Subject: Small air cylinder for our assembly machines

Hello,

We build automatic assembly machines and need a compact pneumatic cylinder, powered in both directions, to push and lift small tools. The tool must keep its angle without a separate guide beside the cylinder. We expect 5,000 a year with a 25 mm stroke (up to 1 mm more is fine). Other strokes with the same cross-section would bring the total to about 20,000.

The supply is filtered air at 1 to 7 bar; each cylinder must stand a proof test at 10.5 bar. At 7 bar we count on 55 N of theoretical thrust outward and 46 N back, and use about 27 N of it. The payload is 2 kg along the rod at up to 150 mm/s, or 0.18 kg at up to 500 mm/s, stopped by the cylinder itself. Across the rod the tool puts 1 N at its tip, and it twists the rod with up to 0.02 N m. Free play in turning may be 1 degree either way.

The cylinders stand in tight rows. Retracted and as delivered, one may be at most 95 mm long, 27 mm wide and 17 mm high, and weigh at most 70 g. The air around them is at -10 to 60 °C.

It must fit what we have:
- tools with an M4 x 0.7 thread;
- M5 x 0.8 air fittings with 4 mm studs, both on the same narrow side;
- brackets for M3 screws: two 11 mm apart through the wide face, or two 9 mm apart through the narrow side, both 7 mm behind the front face; or two 18 mm apart into the rear face;
- our 4 mm round position switches, which must not stand out from the cylinder.

Please mark the type and pressure range on it, and deliver it with the air connections closed against dirt.

Regards

**Design reasoning**

**What the forces fix**

Thrust of 55 N at 0.7 MPa needs 55 / 0.7 = 78.6 mm², which is a 10 mm bore. An 8 mm bore gives only 35 N. The return force of 46 N leaves room for a 4 mm rod: 0.7 × (78.5 − 12.6) = 46 N. That also suits the M4 tool thread.

The other load cases are:
- Stopping: ½ × 2.02 kg × 0.15² = 0.023 J, or ½ × 0.20 kg × 0.5² = 0.025 J, with about 20 g of the cylinder's own parts moving.
- Proof pressure: 1.05 × 78.5 = 82 N on the rear closure.
- Twist: 20 N mm at the tool.
- Side load: 1 N at the tip, worst at full stroke.

**Keeping the tool from turning in a 27 × 17 mm section**

| Choice | Taken | Weighed against it | Why the other loses |
|---|---|---|---|
| Anti-turn | second, thin rod in the same block, joined by a plate | two pistons side by side, 7.1 mm each | same thrust, but 1.4 times the length of piston seal rubbing, which hurts at 1 bar |
| | | flats on the piston rod | a standard lip seal needs a round rod |
| Barrel | one block that is also the mount and switch rail | round tube with end caps | needs added brackets, switch holders and a guide housing |
| Rear closure | plug and retaining ring | screwed plug | must be locked against the piston's blows |
| Rod seal | open seat with a pressed-in retainer | closed groove | a 7 mm seal would have to be folded in through a 4.4 mm hole |
| Piston on rod | bonded and riveted | M2.5 nut | 5 mm across flats, so it does not fit inside the 4.3 mm bumper hole |

The guide rod lies 9 mm from the piston rod. The upright M3 hole ends at 7.1 mm from the axis and the block at 12 mm, so a 3 mm rod fits with its bush; a 4 mm one would begin at 7 mm and cut into the M3 hole.

**Adding up the length**

The front wall takes 15 mm: retainer and seal to 4.8, the crossing M3 holes from 5.4 to 8.6, then the rod bush from 11 to 15. After it come 25.3 of travel, 1.6 for two bumpers standing 0.8 proud, 12.1 for magnet holder and piston, 5 for the cover and 2 for the ring and its land. The block is 61 mm long. The rod stands out 21 mm: a 0.8 gap, the 8 mm plate, 1.7 of plain rod and 10.5 of thread.

**The block and its thin places**

The section is 24 × 15 mm with four C-shaped grooves. Each is 4.2 mm round with a 3.4 mm throat, so a 4 mm switch lies below the surface. The wall between bore and groove is 2.1 mm. The thinnest wall with pressure on one side is 0.6 mm, at a corner between the rod seal's seat and the recess for an M3 screw's head; at proof, 1.05 × 3.5 / 0.6 = 6.1 MPa. Between port and groove and round the rod's hole, 0.7 mm is left.

The ports have 7 mm of wall. Four millimetres of full thread, the tap's lead and the drill's room take 6.4. A 1.5 mm drilling then leads to each chamber, clear of the piston seal's path. The rear one opens into a 10.5 mm relief, so the seal is not cut as it passes at assembly.

**The moving group**

- The rod is 3.96 mm in a 4 mm oil-filled bush. At full stroke the 1 N side load puts 1 × (46.3 + 24) / 11 = 6.4 N on the bush, or 6.4 / (4 × 3.4) = 0.5 MPa.
- The piston runs on a split nylon ring. Its seal is squeezed 14 %.
- A ring magnet works the switches. It sits on a hub 0.1 mm longer than itself, so riveting does not load it.
- Both ends of the group are 9 mm across. That leaves 0.5 mm all round for air when a bumper is seated.
- Bumpers take the 0.025 J. I estimate 0.45 mm of compression under blow and thrust, still to be tested.

**The plate and the guide rod**

The plate is slit and clamped on the rod, so its gap to the body is set at assembly. The M3 screw at 0.4 N m pulls 0.4 / (0.2 × 0.003) = 670 N. If only a tenth reached the rod, it would hold 2 × 0.15 × 67 × 2 = 40 N mm, twice the twist. That share is not shown yet: the jaws must first bend across the rod's 0.04 mm of play, and the force this takes has to be worked out.

The guide rod takes 20 / 9 = 2.2 N. At full stroke, with 28 mm from the plate to the middle of the bush, that bends it with 2.2 × 28 = 62 N mm, or 26 MPa. Its hole is vented into a lower groove so that it does not pump.

**Made pieces**

| Piece | Material | Process | What the process asks |
|---|---|---|---|
| Body | aluminium 6063-T6, hard anodised | extruded, sawn, drilled, bored, honed | constant section; cross holes before the bore, so no burr stands in it |
| End plate | aluminium 6061-T6, black anodised | sawn and milled from flat bar | both rod holes reamed in one set-up, slit last |
| Piston rod, guide rod | stainless 304 | turned and ground | plain diameters |
| Magnet holder | stainless 303 | turned | non-magnetic bar |
| Piston | brass C360 | turned | grooves and hole in one chucking |
| Rear cover, seal retainer | aluminium 6061-T6, anodised | turned | fits cut in one chucking |
| Wear ring | PA6 | injection moulded | gap moulded in |
| Bumper (2) | TPU | injection moulded | parted at the top of its bead |
| Label | PET film | die cut | flat outline |

At 5,000 a year the block uses about 300 m of profile, and the other strokes share the die. Milling four undercut grooves in every block would be slower.

**Bought parts and hoses**

Bought: both bushes, rod and piston seals, O-ring, magnet, retaining ring, screws, two thin M4 nuts and two M5 dust plugs. Hoses, valve and throttles belong to the machine. The only cables are the switches' own.

**Assembly and repair**

1. Press in both bushes.
2. Bond and rivet holder, magnet and piston on the rod; add seal, wear ring and bumpers.
3. Push the group in from the rear, then the cover with its O-ring, then the retaining ring.
4. Slide the rod seal over a sleeve that covers the thread, and press the retainer in.
5. Fix the guide rod in the plate, slide both on, set the 0.8 mm gap and clamp.
6. Add nuts, label and dust plugs.

For repair, the ring comes out and, with the nuts and the plate off, the piston group leaves from the rear. Its bare thread scrapes the rod seal on the way, so that seal is renewed too. The retainer is flush and pressed, so a new rod seal also needs a new retainer.

**Check against the brief**

| Target | Result | Verdict |
|---|---|---|
| Stroke 25, up to 1 more | 25.3 mm between unloaded bumpers | met at rest, where the thrust alone presses each bumper in by an estimated 0.1 mm and makes 25.5 mm; at the blow, 0.45 mm at each end makes 26.2 mm for a moment; both to be tested |
| 55 N out, 46 N back | 55 and 46 N theoretical; less an estimated 4 N for the seals, at least 42 N are left for the 27 N used | met |
| Start at 1 bar | 7.9 N out, 6.6 N back, against those 4 N | to be tested |
| 2 kg at 150 mm/s, 0.18 kg at 500 mm/s | 0.025 J at most | bumper life to be tested |
| 1 N across the rod | 0.5 MPa on the bush, 0.8 MPa with the twist's 2.2 × 22 / 11 = 4.4 N; at 0.5 m/s that is 0.4 MPa m/s, and oil-filled bronze takes about 1.8 | met |
| 1° free play | 0.45° with the rod straight; at full stroke it can tilt, and (0.076 + 0.05) / 9 gives 0.8° | met at nominal sizes; to be tested with the bushes' tolerances, for which 0.2° is left |
| 0.02 N m twist | guide rod at 26 MPa; 304 yields at about 200 | met for the guide rod, open for the clamp's grip; under this load, bending turns the tool about 0.2° beyond the free play |
| 10.5 bar proof | 82 N on the cover, 27 N on the rod seal | to be tested on each cylinder |
| 95 × 27 × 17 mm | 82 × 24.5 × 15.1 mm with plugs and label | met |
| 70 g | about 60 g, of which the body is 35 g | met |
| −10 to 60 °C | rubber and bumpers decide | to be tested |
| M3, M4, M5 connections | M3 at 11 and 9 mm, 7 mm behind the front, and at 18 mm in the rear; M4 x 0.7 tip; 4 mm of M5 thread for 4 mm studs, both on one narrow side | met |
| 4 mm switches, flush | grooves 4.3 mm deep; front mounting screws cross them, so the switches then go in from the rear | fit met; switching by the magnet to be tested |
| Marking, closed ports | label of 35 × 9 mm and two plugs | ports met; the label's print is still to be drawn |

**Weak spots I accept**

- Only 0.33 mm of metal separates the guide hole from the upright M3 hole. No pressure acts there, and the width limit leaves 2.5 mm to widen the block if drilling breaks through.
- The port thread is 4 mm deep, short of the 4.5 mm in ISO 16030. Longer studs will not seat. Even so, only 0.6 mm of metal is left under a port, and 0.35 mm at the relief; the pressure is the same on both sides of it.
- The press fit alone holds the rod seal in. I estimate at least 95 N against 27 N, to be tested.
- There is no air cushioning, so full payload and full speed cannot be combined.
- A 2 kg load must hang along the rod or run on its own slide.

design.py (build123d, millimetres) builds the pieces and their assembly, and ends with product, the parts list, where each made piece names the folder of its shop programs. Its other words: bodies: what moves as one, the first standing still; joins: how the copies of a body hold; joints: a tree, each at 0 in the pose drawn; flexible: thin and springy; stops: copies that meet at the end of a range; order: each copy with the way it comes from, and how far; show: about six seconds of the product at work; stands: false if it is held, hung or bolted down; mounted: what a wall, door or bench holds; set: formed after fitting; comes_out: pulls right out; part_of: the larger machine; yearly: how many are made in a year; spec: the ratings, loads, sizes and flows of such a product; drives: what moves each axis; tools: tool points with their payload; tolerances: datums, sizes and fits that matter, by piece.

FILE: design.py
"""Multi-mount air cylinder: double acting, 10 bore, 25 stroke, with a guide rod against turning."""
import math

from build123d import *


# Ratings
BORE = 10
STROKE = 25
TRAVEL = STROKE + 0.3  # from bumper to bumper; the stroke is held to +1/0
MAX_BAR = 7
PROOF_BAR = 10.5
RUN_FIT, GUIDE_FIT = 0.04, 0.1
PRESS_FIT = 0.02  # the bushes are sold so much larger than their H7 seats
BOND_GAP = 0.04  # comes off the spigot, for anaerobic sealant
BREAK = 0.2  # broken edges
LEAD = 0.3  # lead-in chamfers
SEAL_LEAD_L, SEAL_LEAD_R = 1.1, 0.4  # 20 degree tapers, wider at the mouth than the seals that they lead in

# Threads: (major diameter, pitch)
M3, M4, M5 = (3, 0.5), (4, 0.7), (5, 0.8)
TAP_LEAD, TAP_ROOM = 1.5, 1.5  # pitches: a bottoming tap's tip goes past the full thread, and the flat floor lies below the tip
DRILL_POINT = 140

# Body; x runs from its front face, on the bore's axis
BODY_L, BODY_W, BODY_H, BODY_R = 61, 24, 15, 0.3
AXIS_Z = BODY_H / 2
# C-slots for 4 mm round cylinder switches, which clamp flush under the lips
GROOVE_PITCH, GROOVE_THROAT, GROOVE_D, GROOVE_DEPTH, GROOVE_LIP_R = 15, 3.4, 4.2, 4.3, 0.4
# Mounting holes for ISO 4762 M3 screws, from the top and from the side
MOUNT_X, MOUNT_D, MOUNT_SINK = 7, 3.2, 4
TOP_PITCH, TOP_CBORE_D, TOP_CBORE_DEPTH = 11, 6, 5
SIDE_PITCH = 9
REAR_PITCH, REAR_THREAD = 18, 5  # M3 threads for axial mounting
# Ports for M5 x 0.8 fittings (ISO 16030)
PORT_XS = (16.5, BODY_L - 10)
PORT_THREAD = 4  # full thread for the standard's longest stud; the 7 mm wall has no room to tap its port depth of 4.5
PORT_SINK = 5.4
PORT_JET, JET_XS = 1.5, (PORT_XS[0], PORT_XS[1] + 1.2)  # drillings into the chambers
RELIEF_D, RELIEF_W, RELIEF_RAMP = 10.5, 1.6, 0.7  # the piston seal passes the rear drilling unsqueezed on its way in

# Rod bearing and rod seal in the front wall
FRONT_WALL = 15
ROD_HOLE = 4.4
RETAINER_D, RETAINER_FLANGE, RETAINER_NOSE, RETAINER_NOSE_D = 9, 1.6, 1, 6.9  # shuts the seal's open seat
RETAINER_PRESS = 0.05  # on the anodised flange, h7 in an H7 seat; it alone holds the seal against the pressure
ROD_SEAL_X = RETAINER_FLANGE + RETAINER_NOSE
ROD_SEAL_OD, ROD_SEAL_L, ROD_SEAL_GROOVE = 7, 2, 2.2
SEAL_LIP, SEAL_SQUEEZE = 0.4, 0.2  # each lip; 20 % of the section together
ROD_BUSH_OD, ROD_BUSH_L, ROD_BUSH_CHAMFER = 7, 4, 0.4  # ISO 2795
REAM_STOCK, REAM_SHORT = 0.2, 0.5  # a reamer ends short of the floor
BUSH_SEAT_SHORT = 0.25  # the bush's chamfer clears this unreamed corner, and its face stops on the floor

# Guide rod and its bush
GUIDE_Y, GUIDE_D, GUIDE_L = 9, 3, 42
GUIDE_HOLE, GUIDE_HOLE_DEPTH = 3.15, 35
GUIDE_BUSH_OD, GUIDE_BUSH_L, GUIDE_BUSH_DRILL = 4.5, 4, 4  # ISO 3547
VENT_X, VENT_Y, VENT_D = 34, 7.8, 1.5

# Piston group, from its front bumper rearward
BUMPER_OD, BUMPER_ID, BUMPER_T = 6.9, 4.3, 2  # 0.025 J and the full thrust press it in by about 0.45
BEAD_D, BEAD_T = 7.6, 0.6  # snaps 0.3 behind the lip of its seat
SEAT_MOUTH, SEAT_DEPTH, SEAT_GROOVE_D, SEAT_GROOVE = 7, 1.2, 7.7, 0.7
NOTCH_W, NOTCH_DEPTH, NOTCHES = 0.8, 0.3, 4  # let air behind a seated bumper
BUMPER_PROUD = BUMPER_T - SEAT_DEPTH
TAIL_D = 9  # both ends are slim, so that the ports stay open
MAGNET_OD, MAGNET_ID, MAGNET_T = 9, 5, 2  # works a switch in any groove
MAGNET_PLAY = 0.1  # the hub takes the rivet's force and the blows, so the brittle magnet stays unloaded
HOLDER_FLANGE, HOLDER_HUB_D = 2, 4.9
HOLDER_L = HOLDER_FLANGE + MAGNET_T + MAGNET_PLAY
PISTON_D, PISTON_L, LAND = 9.6, 8, 0.8
SEAL_ROOT, SEAL_GROOVE, SEAL_W, SEAL_H, SEAL_WAIST = 7, 1.7, 1.4, 1.75, 0.8  # squeezed 14 %
WEAR_ROOT, WEAR_GROOVE, WEAR_W, WEAR_OD, WEAR_GAP = 8.25, 1.6, 1.4, 9.85, 1
SEAL_AT = LAND
WEAR_AT = SEAL_AT + SEAL_GROOVE + LAND
TAIL_AT = WEAR_AT + WEAR_GROOVE
HOLDER_X = FRONT_WALL + TRAVEL + BUMPER_PROUD
PISTON_X = HOLDER_X + HOLDER_L

# Rear cover, O-ring and DIN 472 retaining ring
COVER_X = PISTON_X + PISTON_L + BUMPER_PROUD
COVER_SEAT, COVER_PLAY, COVER_L, COVER_FLANGE = 12, 0.1, 5, 1  # both seals pass this seat and its ring groove untouched
ORING_ID, ORING_CORD, ORING_ROOT, ORING_GROOVE = 7.5, 1.5, 7.6, 2  # squeezed 20 % in the bore itself
ORING_AT = LAND + ORING_GROOVE / 2
CLIP_X = COVER_X + COVER_L
LEDGE_X = CLIP_X - COVER_FLANGE
CLIP_OD, CLIP_T, CLIP_GROOVE = 12.5, 1, 1.1

# Piston rod with an M4 x 0.7 tip for the tool; z runs from the tip
ROD_D, ROD_OUT, ROD_THREAD, TIP_CHAMFER = 4, 21, 10.5, 0.5
ROD_SHOULDER = ROD_OUT + HOLDER_X + SEAT_DEPTH
SPIGOT_D = 2.5  # slides into holder and piston, and leaves a shoulder that bears 1.3 kN
SPIGOT_L = HOLDER_L + PISTON_L - 2 * SEAT_DEPTH
RIVET_D, RIVET_H = 3.7, 0.6
RIVET_TAIL = round(RIVET_H * (RIVET_D / SPIGOT_D) ** 2, 1)
NUT_AF, NUT_T, NUT_X = 7, 2.4, -10.9  # two nuts, jammed against each other
NUT_TURNS = (30, 8)

# End plate; x runs from its front face, on the piston rod's axis
PLATE_T, PLATE_W, PLATE_H, PLATE_R, PLATE_OFFSET, PLATE_GAP = 8, 22, 11, 0.3, 0.5, 0.8
PLATE_X = -PLATE_GAP - PLATE_T
SLIT = 0.8
SLIT_END = 5.5  # runs on past the rod, so that the jaws spring shut without yielding
CLAMP_Y, CLAMP_L = -4.8, 8
CLAMP_HOLE, CLAMP_CBORE_D, CLAMP_HEAD_D, CLAMP_HEAD_H = 3.4, 6, 5.5, 3  # the head lies underneath
SET_SCREW_L = 4

# Dust plugs and label
PLUG_D, PLUG_FLANGE, PLUG_AF = 5.8, 0.5, 2.1  # for a 2 mm hexagon key
PLUG_SHANK, PLUG_SOCKET = 3.5, 3
PLUG_TURNS = (30, 0)
LABEL_X, LABEL_L, LABEL_W, LABEL_T = 15, 35, 9, 0.1

UP = (Align.CENTER, Align.CENTER, Align.MIN)
DOWN = (Align.CENTER, Align.CENTER, Align.MAX)


def tap_drill(thread):
    return thread[0] - thread[1]


def tap_depth(thread, length):
    return length + TAP_LEAD * thread[1]


def tap_drill_depth(thread, length):
    return tap_depth(thread, length) + TAP_ROOM * thread[1]


def point_length(d):
    return d / 2 / math.tan(math.radians(DRILL_POINT / 2))


def drilling(d, depth):
    """What a drill takes out below z = 0: full size to the depth, then its point."""
    with BuildPart(mode=Mode.PRIVATE) as tool:
        with BuildSketch(Plane.XZ):
            Polygon((0, 0), (0, -depth - point_length(d)), (d / 2, -depth), (d / 2, 0), align=None)
        revolve(axis=Axis.Z)
    return tool.part


def rims(part, radius, *heights):
    """The circular edges of one radius at the given heights."""
    return [e for e in part.edges().filter_by(GeomType.CIRCLE)
            if abs(e.radius - radius) < 1e-4 and any(abs(e.arc_center.Z - z) < 1e-4 for z in heights)]


def body_section():
    """The extruded section, across (y, z)."""
    top, side = BODY_H / 2, GROOVE_PITCH / 2
    with BuildSketch() as groove:
        with Locations((side, top - GROOVE_DEPTH + GROOVE_D / 2)):
            Circle(GROOVE_D / 2)
            Rectangle(GROOVE_THROAT, GROOVE_DEPTH, align=(Align.CENTER, Align.MIN))
        mirror(about=Plane.YZ)
        mirror(about=Plane.XZ)
    with BuildSketch() as section:
        RectangleRounded(BODY_W, BODY_H, BODY_R)
        add(groove.sketch, mode=Mode.SUBTRACT)
        fillet([v for v in section.vertices() if abs(abs(v.Y) - top) < 1e-4 and abs(abs(v.X) - side) < GROOVE_D / 2], GROOVE_LIP_R)
    return section.sketch


def front_seats():
    """The retainer's seat, the taper and the rod seal's seat, as (diameter, depth behind the front face)."""
    seal_end = ROD_SEAL_X + ROD_SEAL_GROOVE
    return [(RETAINER_D + 2 * LEAD, 0), (RETAINER_D, LEAD), (RETAINER_D, RETAINER_FLANGE), (ROD_SEAL_OD + 2 * SEAL_LEAD_R, RETAINER_FLANGE),
            (ROD_SEAL_OD, RETAINER_FLANGE + SEAL_LEAD_L), (ROD_SEAL_OD, seal_end), (ROD_HOLE, seal_end)]


def make_body():
    front = Plane(origin=(0, 0, 0), x_dir=(0, 1, 0), z_dir=(-1, 0, 0))
    rear = Plane.YZ.offset(BODY_L)
    near = Plane.XZ.offset(BODY_W / 2)
    far = Plane(origin=(0, BODY_W / 2, 0), x_dir=(1, 0, 0), z_dir=(0, 1, 0))
    under = Plane(origin=(0, 0, -BODY_H / 2), x_dir=(1, 0, 0), z_dir=(0, 0, -1))
    bush_x, bush_r, bore_r, seat_r = FRONT_WALL - ROD_BUSH_L, ROD_BUSH_OD / 2, BORE / 2, COVER_SEAT / 2
    section = body_section()
    with BuildPart() as body:
        with BuildSketch(Plane.YZ):
            add(section)
        extrude(amount=BODY_L)
        with BuildSketch(Plane.XY):
            # Seats of retainer and rod seal, and the rod's hole
            Polygon((0, 0), (bush_x, 0), (bush_x, ROD_HOLE / 2), *[(x, d / 2) for d, x in reversed(front_seats())], align=None)
            # Bush seat
            Polygon((bush_x, 0), (FRONT_WALL, 0), (FRONT_WALL, bush_r + LEAD), (FRONT_WALL - LEAD * math.tan(math.radians(30)), bush_r),
                    (bush_x + BUSH_SEAT_SHORT, bush_r), (bush_x + BUSH_SEAT_SHORT, bush_r - REAM_STOCK / 2), (bush_x, bush_r - REAM_STOCK / 2), align=None)
            # Working bore with its taper
            Polygon((FRONT_WALL, 0), (LEDGE_X, 0), (LEDGE_X, bore_r + SEAL_LEAD_R), (LEDGE_X - SEAL_LEAD_L, bore_r), (FRONT_WALL + REAM_SHORT, bore_r),
                    (FRONT_WALL + REAM_SHORT, bore_r - REAM_STOCK / 2), (FRONT_WALL, bore_r - REAM_STOCK / 2), align=None)
            # Relief at the rear drilling
            with Locations((JET_XS[1], 0)):
                Polygon((-RELIEF_W / 2 - RELIEF_RAMP, bore_r), (RELIEF_W / 2 + RELIEF_RAMP, bore_r),
                        (RELIEF_W / 2, RELIEF_D / 2), (-RELIEF_W / 2, RELIEF_D / 2), align=None)
            # Cover seat and ring groove
            Polygon((LEDGE_X, 0), (BODY_L, 0), (BODY_L, seat_r + LEAD), (BODY_L - LEAD, seat_r), (LEDGE_X, seat_r), align=None)
            with Locations((CLIP_X, 0)):
                Rectangle(CLIP_GROOVE, CLIP_OD / 2, align=Align.MIN)
        revolve(axis=Axis.X, mode=Mode.SUBTRACT)
        # Guide hole with its bush seat and its vent into a lower groove
        with Locations(front * Pos(GUIDE_Y, 0)):
            add(drilling(GUIDE_HOLE, GUIDE_HOLE_DEPTH), mode=Mode.SUBTRACT)
            add(drilling(GUIDE_BUSH_DRILL, GUIDE_BUSH_L + REAM_SHORT), mode=Mode.SUBTRACT)
            CounterSinkHole(GUIDE_BUSH_OD / 2, GUIDE_BUSH_OD / 2 + LEAD, GUIDE_BUSH_L, 90)
        with Locations(under * Pos(VENT_X, -VENT_Y)):
            add(drilling(VENT_D, BODY_H / 2 - VENT_D / 2), mode=Mode.SUBTRACT)
        # Mounting holes
        with Locations((MOUNT_X, 0, BODY_H / 2)), GridLocations(0, TOP_PITCH, 1, 2):
            Hole(MOUNT_D / 2)
            CounterSinkHole(TOP_CBORE_D / 2, TOP_CBORE_D / 2 + BREAK, TOP_CBORE_DEPTH, 90)
        with Locations(near * Pos(MOUNT_X, 0), far * Pos(MOUNT_X, 0)), GridLocations(0, SIDE_PITCH, 1, 2):
            CounterSinkHole(MOUNT_D / 2, MOUNT_SINK / 2, BODY_W / 2, 90)
        with Locations(rear), GridLocations(REAR_PITCH, 0, 2, 1):
            Cylinder(tap_drill(M3) / 2, tap_drill_depth(M3, REAR_THREAD), align=DOWN, mode=Mode.SUBTRACT)
            CounterSinkHole(M3[0] / 2, M3[0] / 2 + BREAK, tap_depth(M3, REAR_THREAD), 90)
        # Air ports
        with Locations(*[near * Pos(x, 0) for x in PORT_XS]):
            Cylinder(tap_drill(M5) / 2, tap_drill_depth(M5, PORT_THREAD), align=DOWN, mode=Mode.SUBTRACT)
            CounterSinkHole(M5[0] / 2, PORT_SINK / 2, tap_depth(M5, PORT_THREAD), 90)
        with Locations(*[near * Pos(x, 0) for x in JET_XS]):
            Cylinder(PORT_JET / 2, BODY_W / 2, align=DOWN, mode=Mode.SUBTRACT)
    return body.part


def make_end_plate():
    with BuildPart() as plate:
        with BuildSketch(Plane.YZ), Locations((PLATE_OFFSET, 0)):
            RectangleRounded(PLATE_W, PLATE_H, PLATE_R)
        extrude(amount=PLATE_T)
        chamfer(plate.faces().filter_by(Axis.X).edges(), BREAK)
        # Reamed holes for piston rod and guide rod
        with BuildSketch(Plane.YZ):
            Circle(ROD_D / 2)
            with Locations((GUIDE_Y, 0)):
                Circle(GUIDE_D / 2)
        extrude(amount=PLATE_T, mode=Mode.SUBTRACT)
        chamfer(plate.edges(Select.LAST).filter_by(GeomType.CIRCLE), LEAD)
        # Slit from the near edge through the piston rod's hole
        with Locations((PLATE_T / 2, SLIT_END, 0)):
            Box(PLATE_T, PLATE_W, SLIT, align=(Align.CENTER, Align.MAX, Align.CENTER), mode=Mode.SUBTRACT)
        # Threads in the upper half, for clamp screw and set screw
        with Locations((PLATE_T / 2, CLAMP_Y, 0), (PLATE_T / 2, GUIDE_Y, 0)):
            Cylinder(M3[0] / 2, PLATE_H / 2, align=UP, mode=Mode.SUBTRACT)
        # The clamp screw's head and shank pass the lower jaw
        with Locations(Location((PLATE_T / 2, CLAMP_Y, -PLATE_H / 2), (180, 0, 0))):
            CounterBoreHole(CLAMP_HOLE / 2, CLAMP_CBORE_D / 2, CLAMP_HEAD_H, PLATE_H / 2)
    return plate.part


def make_piston_rod(riveted=True):
    """The tip is M4 x 0.7, 6g, cut on the rod's own diameter so that it passes the bush. Before riveting, the head's metal stands on the spigot."""
    rod_r, spigot_r, end = (ROD_D - RUN_FIT) / 2, (SPIGOT_D - BOND_GAP) / 2, ROD_SHOULDER + SPIGOT_L
    with BuildPart() as rod:
        Cylinder(rod_r, ROD_SHOULDER, align=UP)
        chamfer(rims(rod, rod_r, 0), TIP_CHAMFER)
        with Locations((0, 0, ROD_SHOULDER)):
            Cylinder(spigot_r, SPIGOT_L, align=UP)
        with Locations((0, 0, end)):
            if riveted:
                Cylinder(RIVET_D / 2, RIVET_H, align=UP)
            else:
                Cylinder(spigot_r, RIVET_TAIL, align=UP)
        chamfer(rod.edges().group_by(Axis.Z)[-1], LEAD)
    return rod.part


def make_guide_rod():
    with BuildPart() as rod:
        Cylinder((GUIDE_D - GUIDE_FIT) / 2, GUIDE_L, align=UP)
        chamfer(rod.edges().filter_by(GeomType.CIRCLE), LEAD)
    return rod.part


def make_rod_bush():
    """ISO 2795 4 x 7 x 4, sized and filled with oil."""
    outer = (ROD_BUSH_OD + PRESS_FIT) / 2
    with BuildPart() as bush:
        Cylinder(outer, ROD_BUSH_L, align=UP)
        Hole(ROD_D / 2)
        chamfer(rims(bush, outer, 0, ROD_BUSH_L), ROD_BUSH_CHAMFER)
        chamfer(rims(bush, ROD_D / 2, 0, ROD_BUSH_L), LEAD)
    return bush.part


def make_seal_retainer():
    """Its flange is pressed in flush with the body's front face, and its nose backs the rod seal's heel."""
    outer = (RETAINER_D + RETAINER_PRESS) / 2
    with BuildPart() as retainer:
        Cylinder(outer, RETAINER_FLANGE, align=UP)
        Cylinder(RETAINER_NOSE_D / 2, ROD_SEAL_X, align=UP)
        Hole(ROD_HOLE / 2)
        chamfer(rims(retainer, outer, RETAINER_FLANGE) + rims(retainer, RETAINER_NOSE_D / 2, ROD_SEAL_X), BREAK)
        chamfer(rims(retainer, ROD_HOLE / 2, 0), LEAD)
    return retainer.part


def make_guide_bush():
    """ISO 3547 3 x 4.5 x 4; its PTFE lining runs dry."""
    with BuildPart() as bush:
        Cylinder((GUIDE_BUSH_OD + PRESS_FIT) / 2, GUIDE_BUSH_L, align=UP)
        Hole(GUIDE_D / 2)
        chamfer(bush.edges().filter_by(GeomType.CIRCLE), BREAK)
    return bush.part


def bumper_seat():
    """The room for a bumper below z = 0: a lead-in, a lip, and a groove for its bead."""
    mouth, groove, lip = SEAT_MOUTH / 2, SEAT_GROOVE_D / 2, SEAT_DEPTH - SEAT_GROOVE
    with BuildPart(mode=Mode.PRIVATE) as seat:
        with BuildSketch(Plane.XZ):
            Polygon((0, 0), (0, -SEAT_DEPTH), (groove, -SEAT_DEPTH), (groove, -lip), (mouth, -lip), (mouth, -LEAD), (mouth + LEAD, 0), align=None)
        revolve(axis=Axis.Z)
    return seat.part


def make_magnet_holder():
    with BuildPart() as holder:
        Cylinder(TAIL_D / 2, HOLDER_FLANGE, align=UP)
        Cylinder(HOLDER_HUB_D / 2, HOLDER_L, align=UP)
        Hole(SPIGOT_D / 2)
        add(bumper_seat(), rotation=(180, 0, 0), mode=Mode.SUBTRACT)
        chamfer(rims(holder, TAIL_D / 2, 0) + rims(holder, SPIGOT_D / 2, SEAT_DEPTH), BREAK)
        chamfer(rims(holder, HOLDER_HUB_D / 2, HOLDER_L), LEAD)
    return holder.part


def make_piston():
    with BuildPart() as piston:
        Cylinder(PISTON_D / 2, WEAR_AT, align=UP)
        Cylinder(TAIL_D / 2, PISTON_L, align=UP)
        with BuildSketch(Plane.XZ):
            for root, at, width in ((SEAL_ROOT, SEAL_AT, SEAL_GROOVE), (WEAR_ROOT, WEAR_AT, WEAR_GROOVE)):
                with Locations((root / 2, at)):
                    Rectangle(BORE, width, align=Align.MIN)
        revolve(axis=Axis.Z, mode=Mode.SUBTRACT)
        Hole(SPIGOT_D / 2)
        with Locations((0, 0, PISTON_L)):
            add(bumper_seat(), mode=Mode.SUBTRACT)
        chamfer(rims(piston, PISTON_D / 2, 0) + rims(piston, TAIL_D / 2, PISTON_L) + rims(piston, SPIGOT_D / 2, 0), LEAD)
    return piston.part


def make_wear_ring():
    with BuildPart() as ring:
        with BuildSketch():
            Circle(WEAR_OD / 2)
            Circle(WEAR_ROOT / 2, mode=Mode.SUBTRACT)
            Rectangle(WEAR_OD, WEAR_GAP, align=(Align.MAX, Align.CENTER), mode=Mode.SUBTRACT)
        extrude(amount=WEAR_W)
    return ring.part


def make_bumper():
    """Sits on z = 0 and strikes with its notched face."""
    with BuildPart() as bumper:
        Cylinder(BUMPER_OD / 2, BUMPER_T, align=UP)
        Cylinder(BEAD_D / 2, BEAD_T, align=UP)
        Hole(BUMPER_ID / 2)
        chamfer(rims(bumper, BEAD_D / 2, 0), BREAK)
        with Locations((0, 0, BUMPER_T)), PolarLocations(BUMPER_OD / 2, NOTCHES, 45):
            Box(BUMPER_OD / 2, NOTCH_W, NOTCH_DEPTH, align=DOWN, mode=Mode.SUBTRACT)
    return bumper.part


def make_rear_cover():
    """Its nose seals in the bore, and its flange lies between the ledge and the retaining ring."""
    nose, flange = (BORE - COVER_PLAY) / 2, (COVER_SEAT - COVER_PLAY) / 2
    with BuildPart() as cover:
        Cylinder(nose, COVER_L, align=UP)
        with Locations((0, 0, COVER_L)):
            Cylinder(flange, COVER_FLANGE, align=DOWN)
        chamfer(rims(cover, nose, 0), LEAD)
        chamfer(rims(cover, flange, COVER_L - COVER_FLANGE, COVER_L), BREAK)
        with BuildSketch(Plane.XZ), Locations((ORING_ROOT / 2, ORING_AT)):
            Rectangle(BORE, ORING_GROOVE, align=(Align.MIN, Align.CENTER))
        revolve(axis=Axis.Z, mode=Mode.SUBTRACT)
    return cover.part


def make_port_plug():
    """Protective screw plug M5 x 0.8; the flange bears on z = 0."""
    with BuildPart() as plug:
        Cylinder(M5[0] / 2, PLUG_SHANK, align=DOWN)
        chamfer(rims(plug, M5[0] / 2, -PLUG_SHANK), TIP_CHAMFER)
        Cylinder(PLUG_D / 2, PLUG_FLANGE, align=UP)
        fillet(rims(plug, PLUG_D / 2, PLUG_FLANGE), BREAK)
        with BuildSketch(Plane.XY.offset(PLUG_FLANGE)):
            RegularPolygon(PLUG_AF / 2, 6, major_radius=False)
        extrude(amount=-PLUG_SOCKET, taper=1, mode=Mode.SUBTRACT)
    return plug.part


def make_label():
    with BuildPart() as label:
        with BuildSketch():
            RectangleRounded(LABEL_L, LABEL_W, BREAK)
        extrude(amount=LABEL_T)
    return label.part


def make_rod_seal():
    """U-cup: its heel lies on z = 0, and its lips open toward the pressure."""
    inner, outer, heel = ROD_D / 2, ROD_SEAL_OD / 2, ROD_SEAL_L / 2
    lip_in, lip_out = inner - SEAL_SQUEEZE, outer + SEAL_SQUEEZE
    with BuildPart() as seal:
        with BuildSketch(Plane.XZ):
            Polygon((inner, 0), (outer, 0), (outer, heel), (lip_out, ROD_SEAL_L), (lip_out - SEAL_LIP, ROD_SEAL_L), (outer - 1.5 * SEAL_LIP, heel),
                    (inner + 1.5 * SEAL_LIP, heel), (lip_in + SEAL_LIP, ROD_SEAL_L), (lip_in, ROD_SEAL_L), (inner, heel), align=None)
        revolve(axis=Axis.Z)
    return seal.part


def make_piston_seal():
    """Double-acting ring with a rounded crest inside and outside; its waist keeps the friction low enough for 1 bar."""
    hollow = (SEAL_W - SEAL_WAIST) / 2
    with BuildPart() as seal:
        with BuildSketch(Plane.XZ), Locations(((SEAL_ROOT + SEAL_H) / 2, 0)):
            SlotOverall(SEAL_H, SEAL_W)
            with GridLocations(0, SEAL_W, 1, 2):
                Circle(hollow, mode=Mode.SUBTRACT)
        revolve(axis=Axis.Z)
    return seal.part


def make_cover_o_ring():
    with BuildPart() as ring:
        Torus((ORING_ID + ORING_CORD) / 2, ORING_CORD / 2)
    return ring.part


def make_magnet():
    with BuildPart() as magnet:
        Cylinder(MAGNET_OD / 2, MAGNET_T, align=UP)
        Hole(MAGNET_ID / 2)
        chamfer(magnet.edges().filter_by(GeomType.CIRCLE), BREAK)
    return magnet.part


def make_retaining_ring():
    """DIN 472 12 x 1, as it lies in its groove."""
    back, offset, gap, lug_r, lug_at, lug_angle, eye = 1.7, 0.3, 2, 1.5, 4.5, 31, 1.5
    with BuildPart() as ring:
        with BuildSketch():
            Circle(CLIP_OD / 2)
            with Locations((offset, 0)):
                Circle(CLIP_OD / 2 - back + offset, mode=Mode.SUBTRACT)
            with PolarLocations(lug_at, 2, -lug_angle, 4 * lug_angle):
                Circle(lug_r)
                Circle(eye / 2, mode=Mode.SUBTRACT)
            Rectangle(CLIP_OD, gap, align=(Align.MIN, Align.CENTER), mode=Mode.SUBTRACT)
        extrude(amount=CLIP_T)
    return ring.part


def make_rod_nut():
    """JIS B 1181 class 3, M4 x 0.7."""
    corner = NUT_AF / math.sqrt(3)
    bevel = (corner - NUT_AF / 2) * math.tan(math.radians(30))
    with BuildPart() as nut:
        with BuildSketch(Plane.XZ):
            Polygon((M4[0] / 2, 0), (NUT_AF / 2, 0), (corner + BREAK, bevel + BREAK), (corner + BREAK, NUT_T - bevel - BREAK),
                    (NUT_AF / 2, NUT_T), (M4[0] / 2, NUT_T), align=None)
        revolve(axis=Axis.Z)
        with BuildSketch():
            RegularPolygon(corner, 6, rotation=90)
        extrude(amount=NUT_T, mode=Mode.INTERSECT)
    return nut.part


def make_clamp_screw():
    """ISO 4762 M3 x 8."""
    key, socket = 2.5, 1.6
    with BuildPart() as screw:
        Cylinder(CLAMP_HEAD_D / 2, CLAMP_HEAD_H, align=UP)
        Cylinder(M3[0] / 2, CLAMP_L, align=DOWN)
        chamfer(rims(screw, M3[0] / 2, -CLAMP_L) + rims(screw, CLAMP_HEAD_D / 2, CLAMP_HEAD_H), LEAD)
        with BuildSketch(Plane.XY.offset(CLAMP_HEAD_H)):
            RegularPolygon(key / 2, 6, major_radius=False)
        extrude(amount=-socket, mode=Mode.SUBTRACT)
    return screw.part


def make_set_screw():
    """ISO 4026 M3 x 4."""
    key, socket = 1.5, 1.6
    with BuildPart() as screw:
        Cylinder(M3[0] / 2, SET_SCREW_L, align=DOWN)
        chamfer(screw.edges().filter_by(GeomType.CIRCLE), LEAD)
        with BuildSketch():
            RegularPolygon(key / 2, 6, major_radius=False)
        extrude(amount=-socket, mode=Mode.SUBTRACT)
    return screw.part


def rearward(x, y=0, turn=0):
    """A round piece at x, with its z toward the rear."""
    return Location((x, y, AXIS_Z), (0, 90, 0)) * Rot(0, 0, turn)


def forward(x, y=0, turn=0):
    return Location((x, y, AXIS_Z), (0, -90, 0)) * Rot(0, 0, turn)


def port(k):
    return Location((PORT_XS[k], -BODY_W / 2, AXIS_Z), (90, 0, 0)) * Rot(0, 0, PLUG_TURNS[k])


if __name__ == "__main__":
    bumper, nut, plug = make_bumper(), make_rod_nut(), make_port_plug()
    screw_x = PLATE_X + PLATE_T / 2
    assembly = Compound(children=[
        Location((0, 0, AXIS_Z)) * make_body(),  # Body-1
        forward(FRONT_WALL) * make_rod_bush(),  # Rod bush-1
        rearward(0, GUIDE_Y) * make_guide_bush(),  # Guide bush-1
        rearward(ROD_SEAL_X) * make_rod_seal(),  # Rod seal-1
        rearward(0) * make_seal_retainer(),  # Seal retainer-1
        rearward(COVER_X) * make_rear_cover(),  # Rear cover-1
        rearward(COVER_X + ORING_AT) * make_cover_o_ring(),  # Cover O-ring-1
        rearward(CLIP_X) * make_retaining_ring(),  # Retaining ring-1
        Location((LABEL_X + LABEL_L / 2, 0, BODY_H)) * make_label(),  # Label-1
        *[port(k) * plug for k in range(2)],  # Port plug
        rearward(-ROD_OUT) * make_piston_rod(),  # Piston rod-1
        rearward(HOLDER_X) * make_magnet_holder(),  # Magnet holder-1
        rearward(HOLDER_X + HOLDER_FLANGE) * make_magnet(),  # Magnet-1
        rearward(PISTON_X) * make_piston(),  # Piston-1
        rearward(PISTON_X + SEAL_AT + SEAL_GROOVE / 2) * make_piston_seal(),  # Piston seal-1
        rearward(PISTON_X + WEAR_AT + (WEAR_GROOVE - WEAR_W) / 2) * make_wear_ring(),  # Wear ring-1
        forward(HOLDER_X + SEAT_DEPTH) * bumper,  # Bumper-1
        rearward(PISTON_X + PISTON_L - SEAT_DEPTH) * bumper,  # Bumper-2
        Location((PLATE_X, 0, AXIS_Z)) * make_end_plate(),  # End plate-1
        rearward(PLATE_X, GUIDE_Y) * make_guide_rod(),  # Guide rod-1
        Location((screw_x, GUIDE_Y, AXIS_Z + (GUIDE_D - GUIDE_FIT) / 2 + SET_SCREW_L)) * make_set_screw(),  # Set screw-1
        Location((screw_x, CLAMP_Y, AXIS_Z - PLATE_H / 2 + CLAMP_HEAD_H), (180, 0, 0)) * make_clamp_screw(),  # Clamp screw-1
        *[forward(NUT_X - k * NUT_T, turn=turn) * nut for k, turn in enumerate(NUT_TURNS)],  # Rod nut
    ])


def thread(male, size, start, end):
    return {"male": male, "d": size[0], "pitch": size[1], "from": list(start), "to": list(end)}


PUSH = MAX_BAR / 10 * math.pi / 4 * BORE ** 2  # 55 N
PULL = MAX_BAR / 10 * math.pi / 4 * (BORE ** 2 - ROD_D ** 2)  # 46 N
PLUG_OUT = 5 * 360
FRONT, REAR, NEAR, ABOVE, BELOW = [-1, 0, 0], [1, 0, 0], [0, -1, 0], [0, 0, 1], [0, 0, -1]

product = {
    "name": "Guided multi-mount air cylinder",
    "yearly": 5000,
    "pieces": {
        # The bore is honed, and the body is hard anodised in its natural colour.
        "Body": {"folder": "body", "material": "aluminium 6063-T6", "finish": "anodised aluminium",
                 "threads": [thread(False, M5, (x, -BODY_W / 2, 0), (x, PORT_THREAD - BODY_W / 2, 0)) for x in PORT_XS]
                 + [thread(False, M3, (BODY_L, y, 0), (BODY_L - REAR_THREAD, y, 0)) for y in (-REAR_PITCH / 2, REAR_PITCH / 2)]},
        "End plate": {"folder": "end_plate", "material": "aluminium 6061-T6", "finish": "black anodised"},
        "Piston rod": {"folder": "piston_rod", "material": "stainless steel 304", "finish": "stainless steel", "set": True,
                       "threads": [thread(True, M4, (0, 0, 0), (0, 0, ROD_THREAD))]},
        "Guide rod": {"folder": "guide_rod", "material": "stainless steel 304", "finish": "stainless steel"},
        "Piston": {"folder": "piston", "material": "brass C360", "finish": "brass"},
        "Magnet holder": {"folder": "magnet_holder", "material": "stainless steel 303", "finish": "stainless steel"},
        "Rear cover": {"folder": "rear_cover", "material": "aluminium 6061-T6", "finish": "anodised aluminium"},
        "Seal retainer": {"folder": "seal_retainer", "material": "aluminium 6061-T6", "finish": "anodised aluminium"},
        "Wear ring": {"folder": "wear_ring", "material": "PA6", "finish": "white plastic", "flexible": True},
        "Bumper": {"folder": "bumper", "material": "TPU", "finish": "#d9a441 plastic"},
        "Label": {"folder": "label", "material": "PET", "finish": "white plastic"},
        "Rod bush": {"bought": "ISO 2795 oil-filled sintered bronze bush 4 x 7 x 4", "material": "sintered bronze", "finish": "bronze", "grams": 0.7},
        "Guide bush": {"bought": "ISO 3547 wrapped bronze bush 3 x 4.5 x 4, PTFE lined", "material": "bronze", "finish": "bronze", "grams": 0.3},
        "Port plug": {"bought": "protective screw plug M5 with hexagon socket, polyethylene", "material": "HDPE", "finish": "#1f3aa6 plastic", "grams": 0.07,
                      "threads": [thread(True, M5, (0, 0, 0), (0, 0, -PLUG_SHANK))]},
        "Rod seal": {"bought": "pneumatic U-cup rod seal 4 x 7 x 2, NBR 75", "material": "rubber NBR", "finish": "black rubber", "grams": 0.06},
        "Piston seal": {"bought": "double-acting pneumatic piston seal 10 x 7 x 1.4, waisted, NBR 70", "material": "rubber NBR", "finish": "black rubber", "grams": 0.07},
        "Cover O-ring": {"bought": f"ORING {ORING_ID}x{ORING_CORD}", "material": "rubber NBR", "finish": "black rubber"},
        "Magnet": {"bought": "NdFeB ring magnet 9 x 5 x 2, axially magnetised", "material": "NdFeB", "finish": "nickel", "grams": 0.65},
        "Retaining ring": {"bought": "DIN 472 internal retaining ring (circlip) 12 x 1", "material": "spring steel", "finish": "blackened steel",
                           "grams": 0.37, "flexible": True},
        "Rod nut": {"bought": "JIS B 1181 class 3 thin hexagon nut M4", "material": "steel", "finish": "nickel", "grams": 0.55,
                    "threads": [thread(False, M4, (0, 0, 0), (0, 0, NUT_T))]},
        "Clamp screw": {"bought": f"ISO4762 M3x{CLAMP_L}", "finish": "zinc steel"},
        "Set screw": {"bought": f"ISO4026 M3x{SET_SCREW_L}", "finish": "zinc steel"},
    },
    "bodies": {
        "barrel": ["Body-1"],
        "rod": ["Piston rod-1", "Magnet holder-1", "Magnet-1", "Piston-1", "Piston seal-1", "Wear ring-1", "Bumper-1", "Bumper-2",
                "End plate-1", "Guide rod-1", "Set screw-1", "Clamp screw-1", "Rod nut-1", "Rod nut-2"],
        "front plug": ["Port plug-1"],
        "rear plug": ["Port plug-2"],
    },
    "joins": [
        ["Rod bush-1", "Body-1", "press"],
        ["Guide bush-1", "Body-1", "press"],
        ["Seal retainer-1", "Body-1", "press"],
        ["Retaining ring-1", "Body-1", "snap"],  # 13 across when free, so it presses in its groove
        ["Label-1", "Body-1", "glue"],
        # Anaerobic sealant fills the gap round the spigot, and so seals between the chambers.
        # The tail is then riveted orbitally while a collet holds the shank, so that the shoulder doesn't take the tool's force.
        ["Piston rod-1", "Piston-1", "glue"],
        ["Piston rod-1", "Piston-1", "stake"],
        ["Magnet-1", "Magnet holder-1", "glue"],
        ["Bumper-1", "Magnet holder-1", "snap"],
        ["Bumper-2", "Piston-1", "snap"],
        # The clamp screw is drawn to 0.4 N m. It and the set screw go in with thread locker, which is not listed as a join
        ["End plate-1", "Piston rod-1", "clamp"],
    ],
    "tolerances": {
        "Body": {"features": [{"at": [RETAINER_FLANGE / 2, RETAINER_D / 2, 0], "size": "H7"}]},
        "Seal retainer": {"features": [{"at": [(RETAINER_D + RETAINER_PRESS) / 2, 0, RETAINER_FLANGE / 2], "size": "h7"}]},
    },
    "joints": [
        {"name": "stroke", "type": "slide", "on": "barrel", "moves": "rod", "at": [FRONT_WALL, 0, AXIS_Z], "axis": FRONT, "range": [0, TRAVEL]},
        # The dust plugs are no axes: they are unscrewed, and the host's fittings take their place.
        *[{"name": name, "type": "screw", "on": "barrel", "moves": name, "at": [x, -BODY_W / 2, AXIS_Z], "axis": NEAR, "pitch": M5[1],
           "range": [0, PLUG_OUT], "comes_out": True} for name, x in zip(("front plug", "rear plug"), PORT_XS)],
    ],
    "stops": [
        {"joint": "stroke", "at": 0, "between": ["Bumper-2", "Rear cover-1"]},
        {"joint": "stroke", "at": TRAVEL, "between": ["Bumper-1", "Rod bush-1"]},
    ],
    # Supply: filtered air at 1 to 7 bar from the host machine's 5/2 valve. The rear port extends the rod, the front port retracts it.
    # There is no cable, board or brake; the host's dump valve is the emergency stop.
    "drives": [{"joint": "stroke", "by": ["Body-1", "Piston-1"], "rated": round(PULL), "peak": round(PUSH), "speed": 500, "brake": False}],
    # Payload and speed are separate limits, tied by the 0.025 J allowed at the stops: the host's throttles hold 2 kg to 150 mm/s, and 0.18 kg may run at 500.
    # The payload acts along the rod, lifted or on a slide of its own; across the rod about 1 N is allowed
    "tools": [{"on": "Piston rod-1", "at": [-ROD_OUT, 0, AXIS_Z], "payload_kg": 2}],
    "order": [
        {"put": ["Body-1"]},
        {"put": ["Rod bush-1"], "from": REAR, "travel": 55},
        {"put": ["Guide bush-1"], "from": FRONT, "travel": 8},
        {"group": "piston", "steps": [
            {"put": ["Magnet holder-1"]},
            {"put": ["Magnet-1"], "from": REAR, "travel": 6},
            {"put": ["Piston-1"], "from": REAR, "travel": 6},
            {"put": ["Piston rod-1"], "from": FRONT, "travel": 18},
            {"put": ["Piston seal-1"], "from": FRONT, "travel": 72},
            {"put": ["Wear ring-1"], "from": REAR, "travel": 10},
            {"put": ["Bumper-1"], "from": FRONT, "travel": 66},
            {"put": ["Bumper-2"], "from": REAR, "travel": 5},
        ]},
        {"put": ["@piston"], "from": REAR, "travel": 86},
        {"group": "cover", "steps": [{"put": ["Rear cover-1"]}, {"put": ["Cover O-ring-1"], "from": FRONT, "travel": 6}]},
        {"put": ["@cover"], "from": REAR, "travel": 10},
        {"put": ["Retaining ring-1"], "from": REAR, "travel": 6},
        # The greased seal slides onto the rod over a thin fitting sleeve, which covers the thread and is drawn off forward again.
        {"put": ["Rod seal-1"], "from": FRONT, "travel": 28},
        {"put": ["Seal retainer-1"], "from": FRONT, "travel": 26},
        {"group": "plate", "steps": [
            {"put": ["End plate-1"]},
            {"put": ["Guide rod-1"], "from": REAR, "travel": 12},
            {"put": ["Set screw-1"], "from": ABOVE, "travel": 8},
        ]},
        {"put": ["@plate"], "from": FRONT, "travel": 38},
        {"put": ["Clamp screw-1"], "from": BELOW, "travel": 14},
        {"put": ["Rod nut-1"], "from": FRONT, "travel": 14},
        {"put": ["Rod nut-2"], "from": FRONT, "travel": 12},
        {"put": ["Label-1"], "from": ABOVE, "travel": 5},
        {"put": ["Port plug-1", "Port plug-2"], "from": NEAR, "travel": 8},
    ],
    "show": [
        {"move": {"front plug": PLUG_OUT, "rear plug": PLUG_OUT}, "seconds": 1},
        {"move": {"stroke": TRAVEL}, "seconds": 1.5},
        {"move": {"stroke": 0}, "seconds": 1.5},
        {"move": {"stroke": TRAVEL}, "seconds": 0.6},
        {"move": {"stroke": 0}, "seconds": 0.6},
        {"move": {"front plug": 0, "rear plug": 0}, "seconds": 0.8},
    ],
    "stands": False,
    "mounted": ["Body-1"],
    "part_of": "automatic assembly machine",
    "spec": {
        "size": [ROD_OUT + BODY_L, BODY_W + PLUG_FLANGE, BODY_H],
        "grams": 60,
        "mates": [["Body-1", "M5"], ["Body-1", "M3"], ["Piston rod-1", "M4"]],
        "work": [{"drive": "stroke", "by": "fluid", "out": "stroke", "travel": TRAVEL, "newtons": 27, "rated": round(PUSH)}],
        # Air reaches each chamber with the piston far from its port, and with the bumper seated next to it.
        # The paths begin behind the dust plugs, where a fitting's bore ends
        "flows": [{"of": "air", "bar": MAX_BAR, "in": [x, PORT_THREAD - BODY_W / 2, AXIS_Z], "out": [end, (BORE + BUMPER_OD) / 4, AXIS_Z],
                   "open": {"stroke": at}, "bore": PORT_JET}
                  for x, end in zip(PORT_XS, (FRONT_WALL + BUMPER_PROUD / 2, COVER_X - BUMPER_PROUD / 2)) for at in (0, TRAVEL)],
        "loads": [{"in": "Body-1", "bar": PROOF_BAR}, {"on": "Piston rod-1", "newtons": round(PUSH), "way": REAR, "at": [-ROD_OUT, 0, AXIS_Z]}],
    },
}
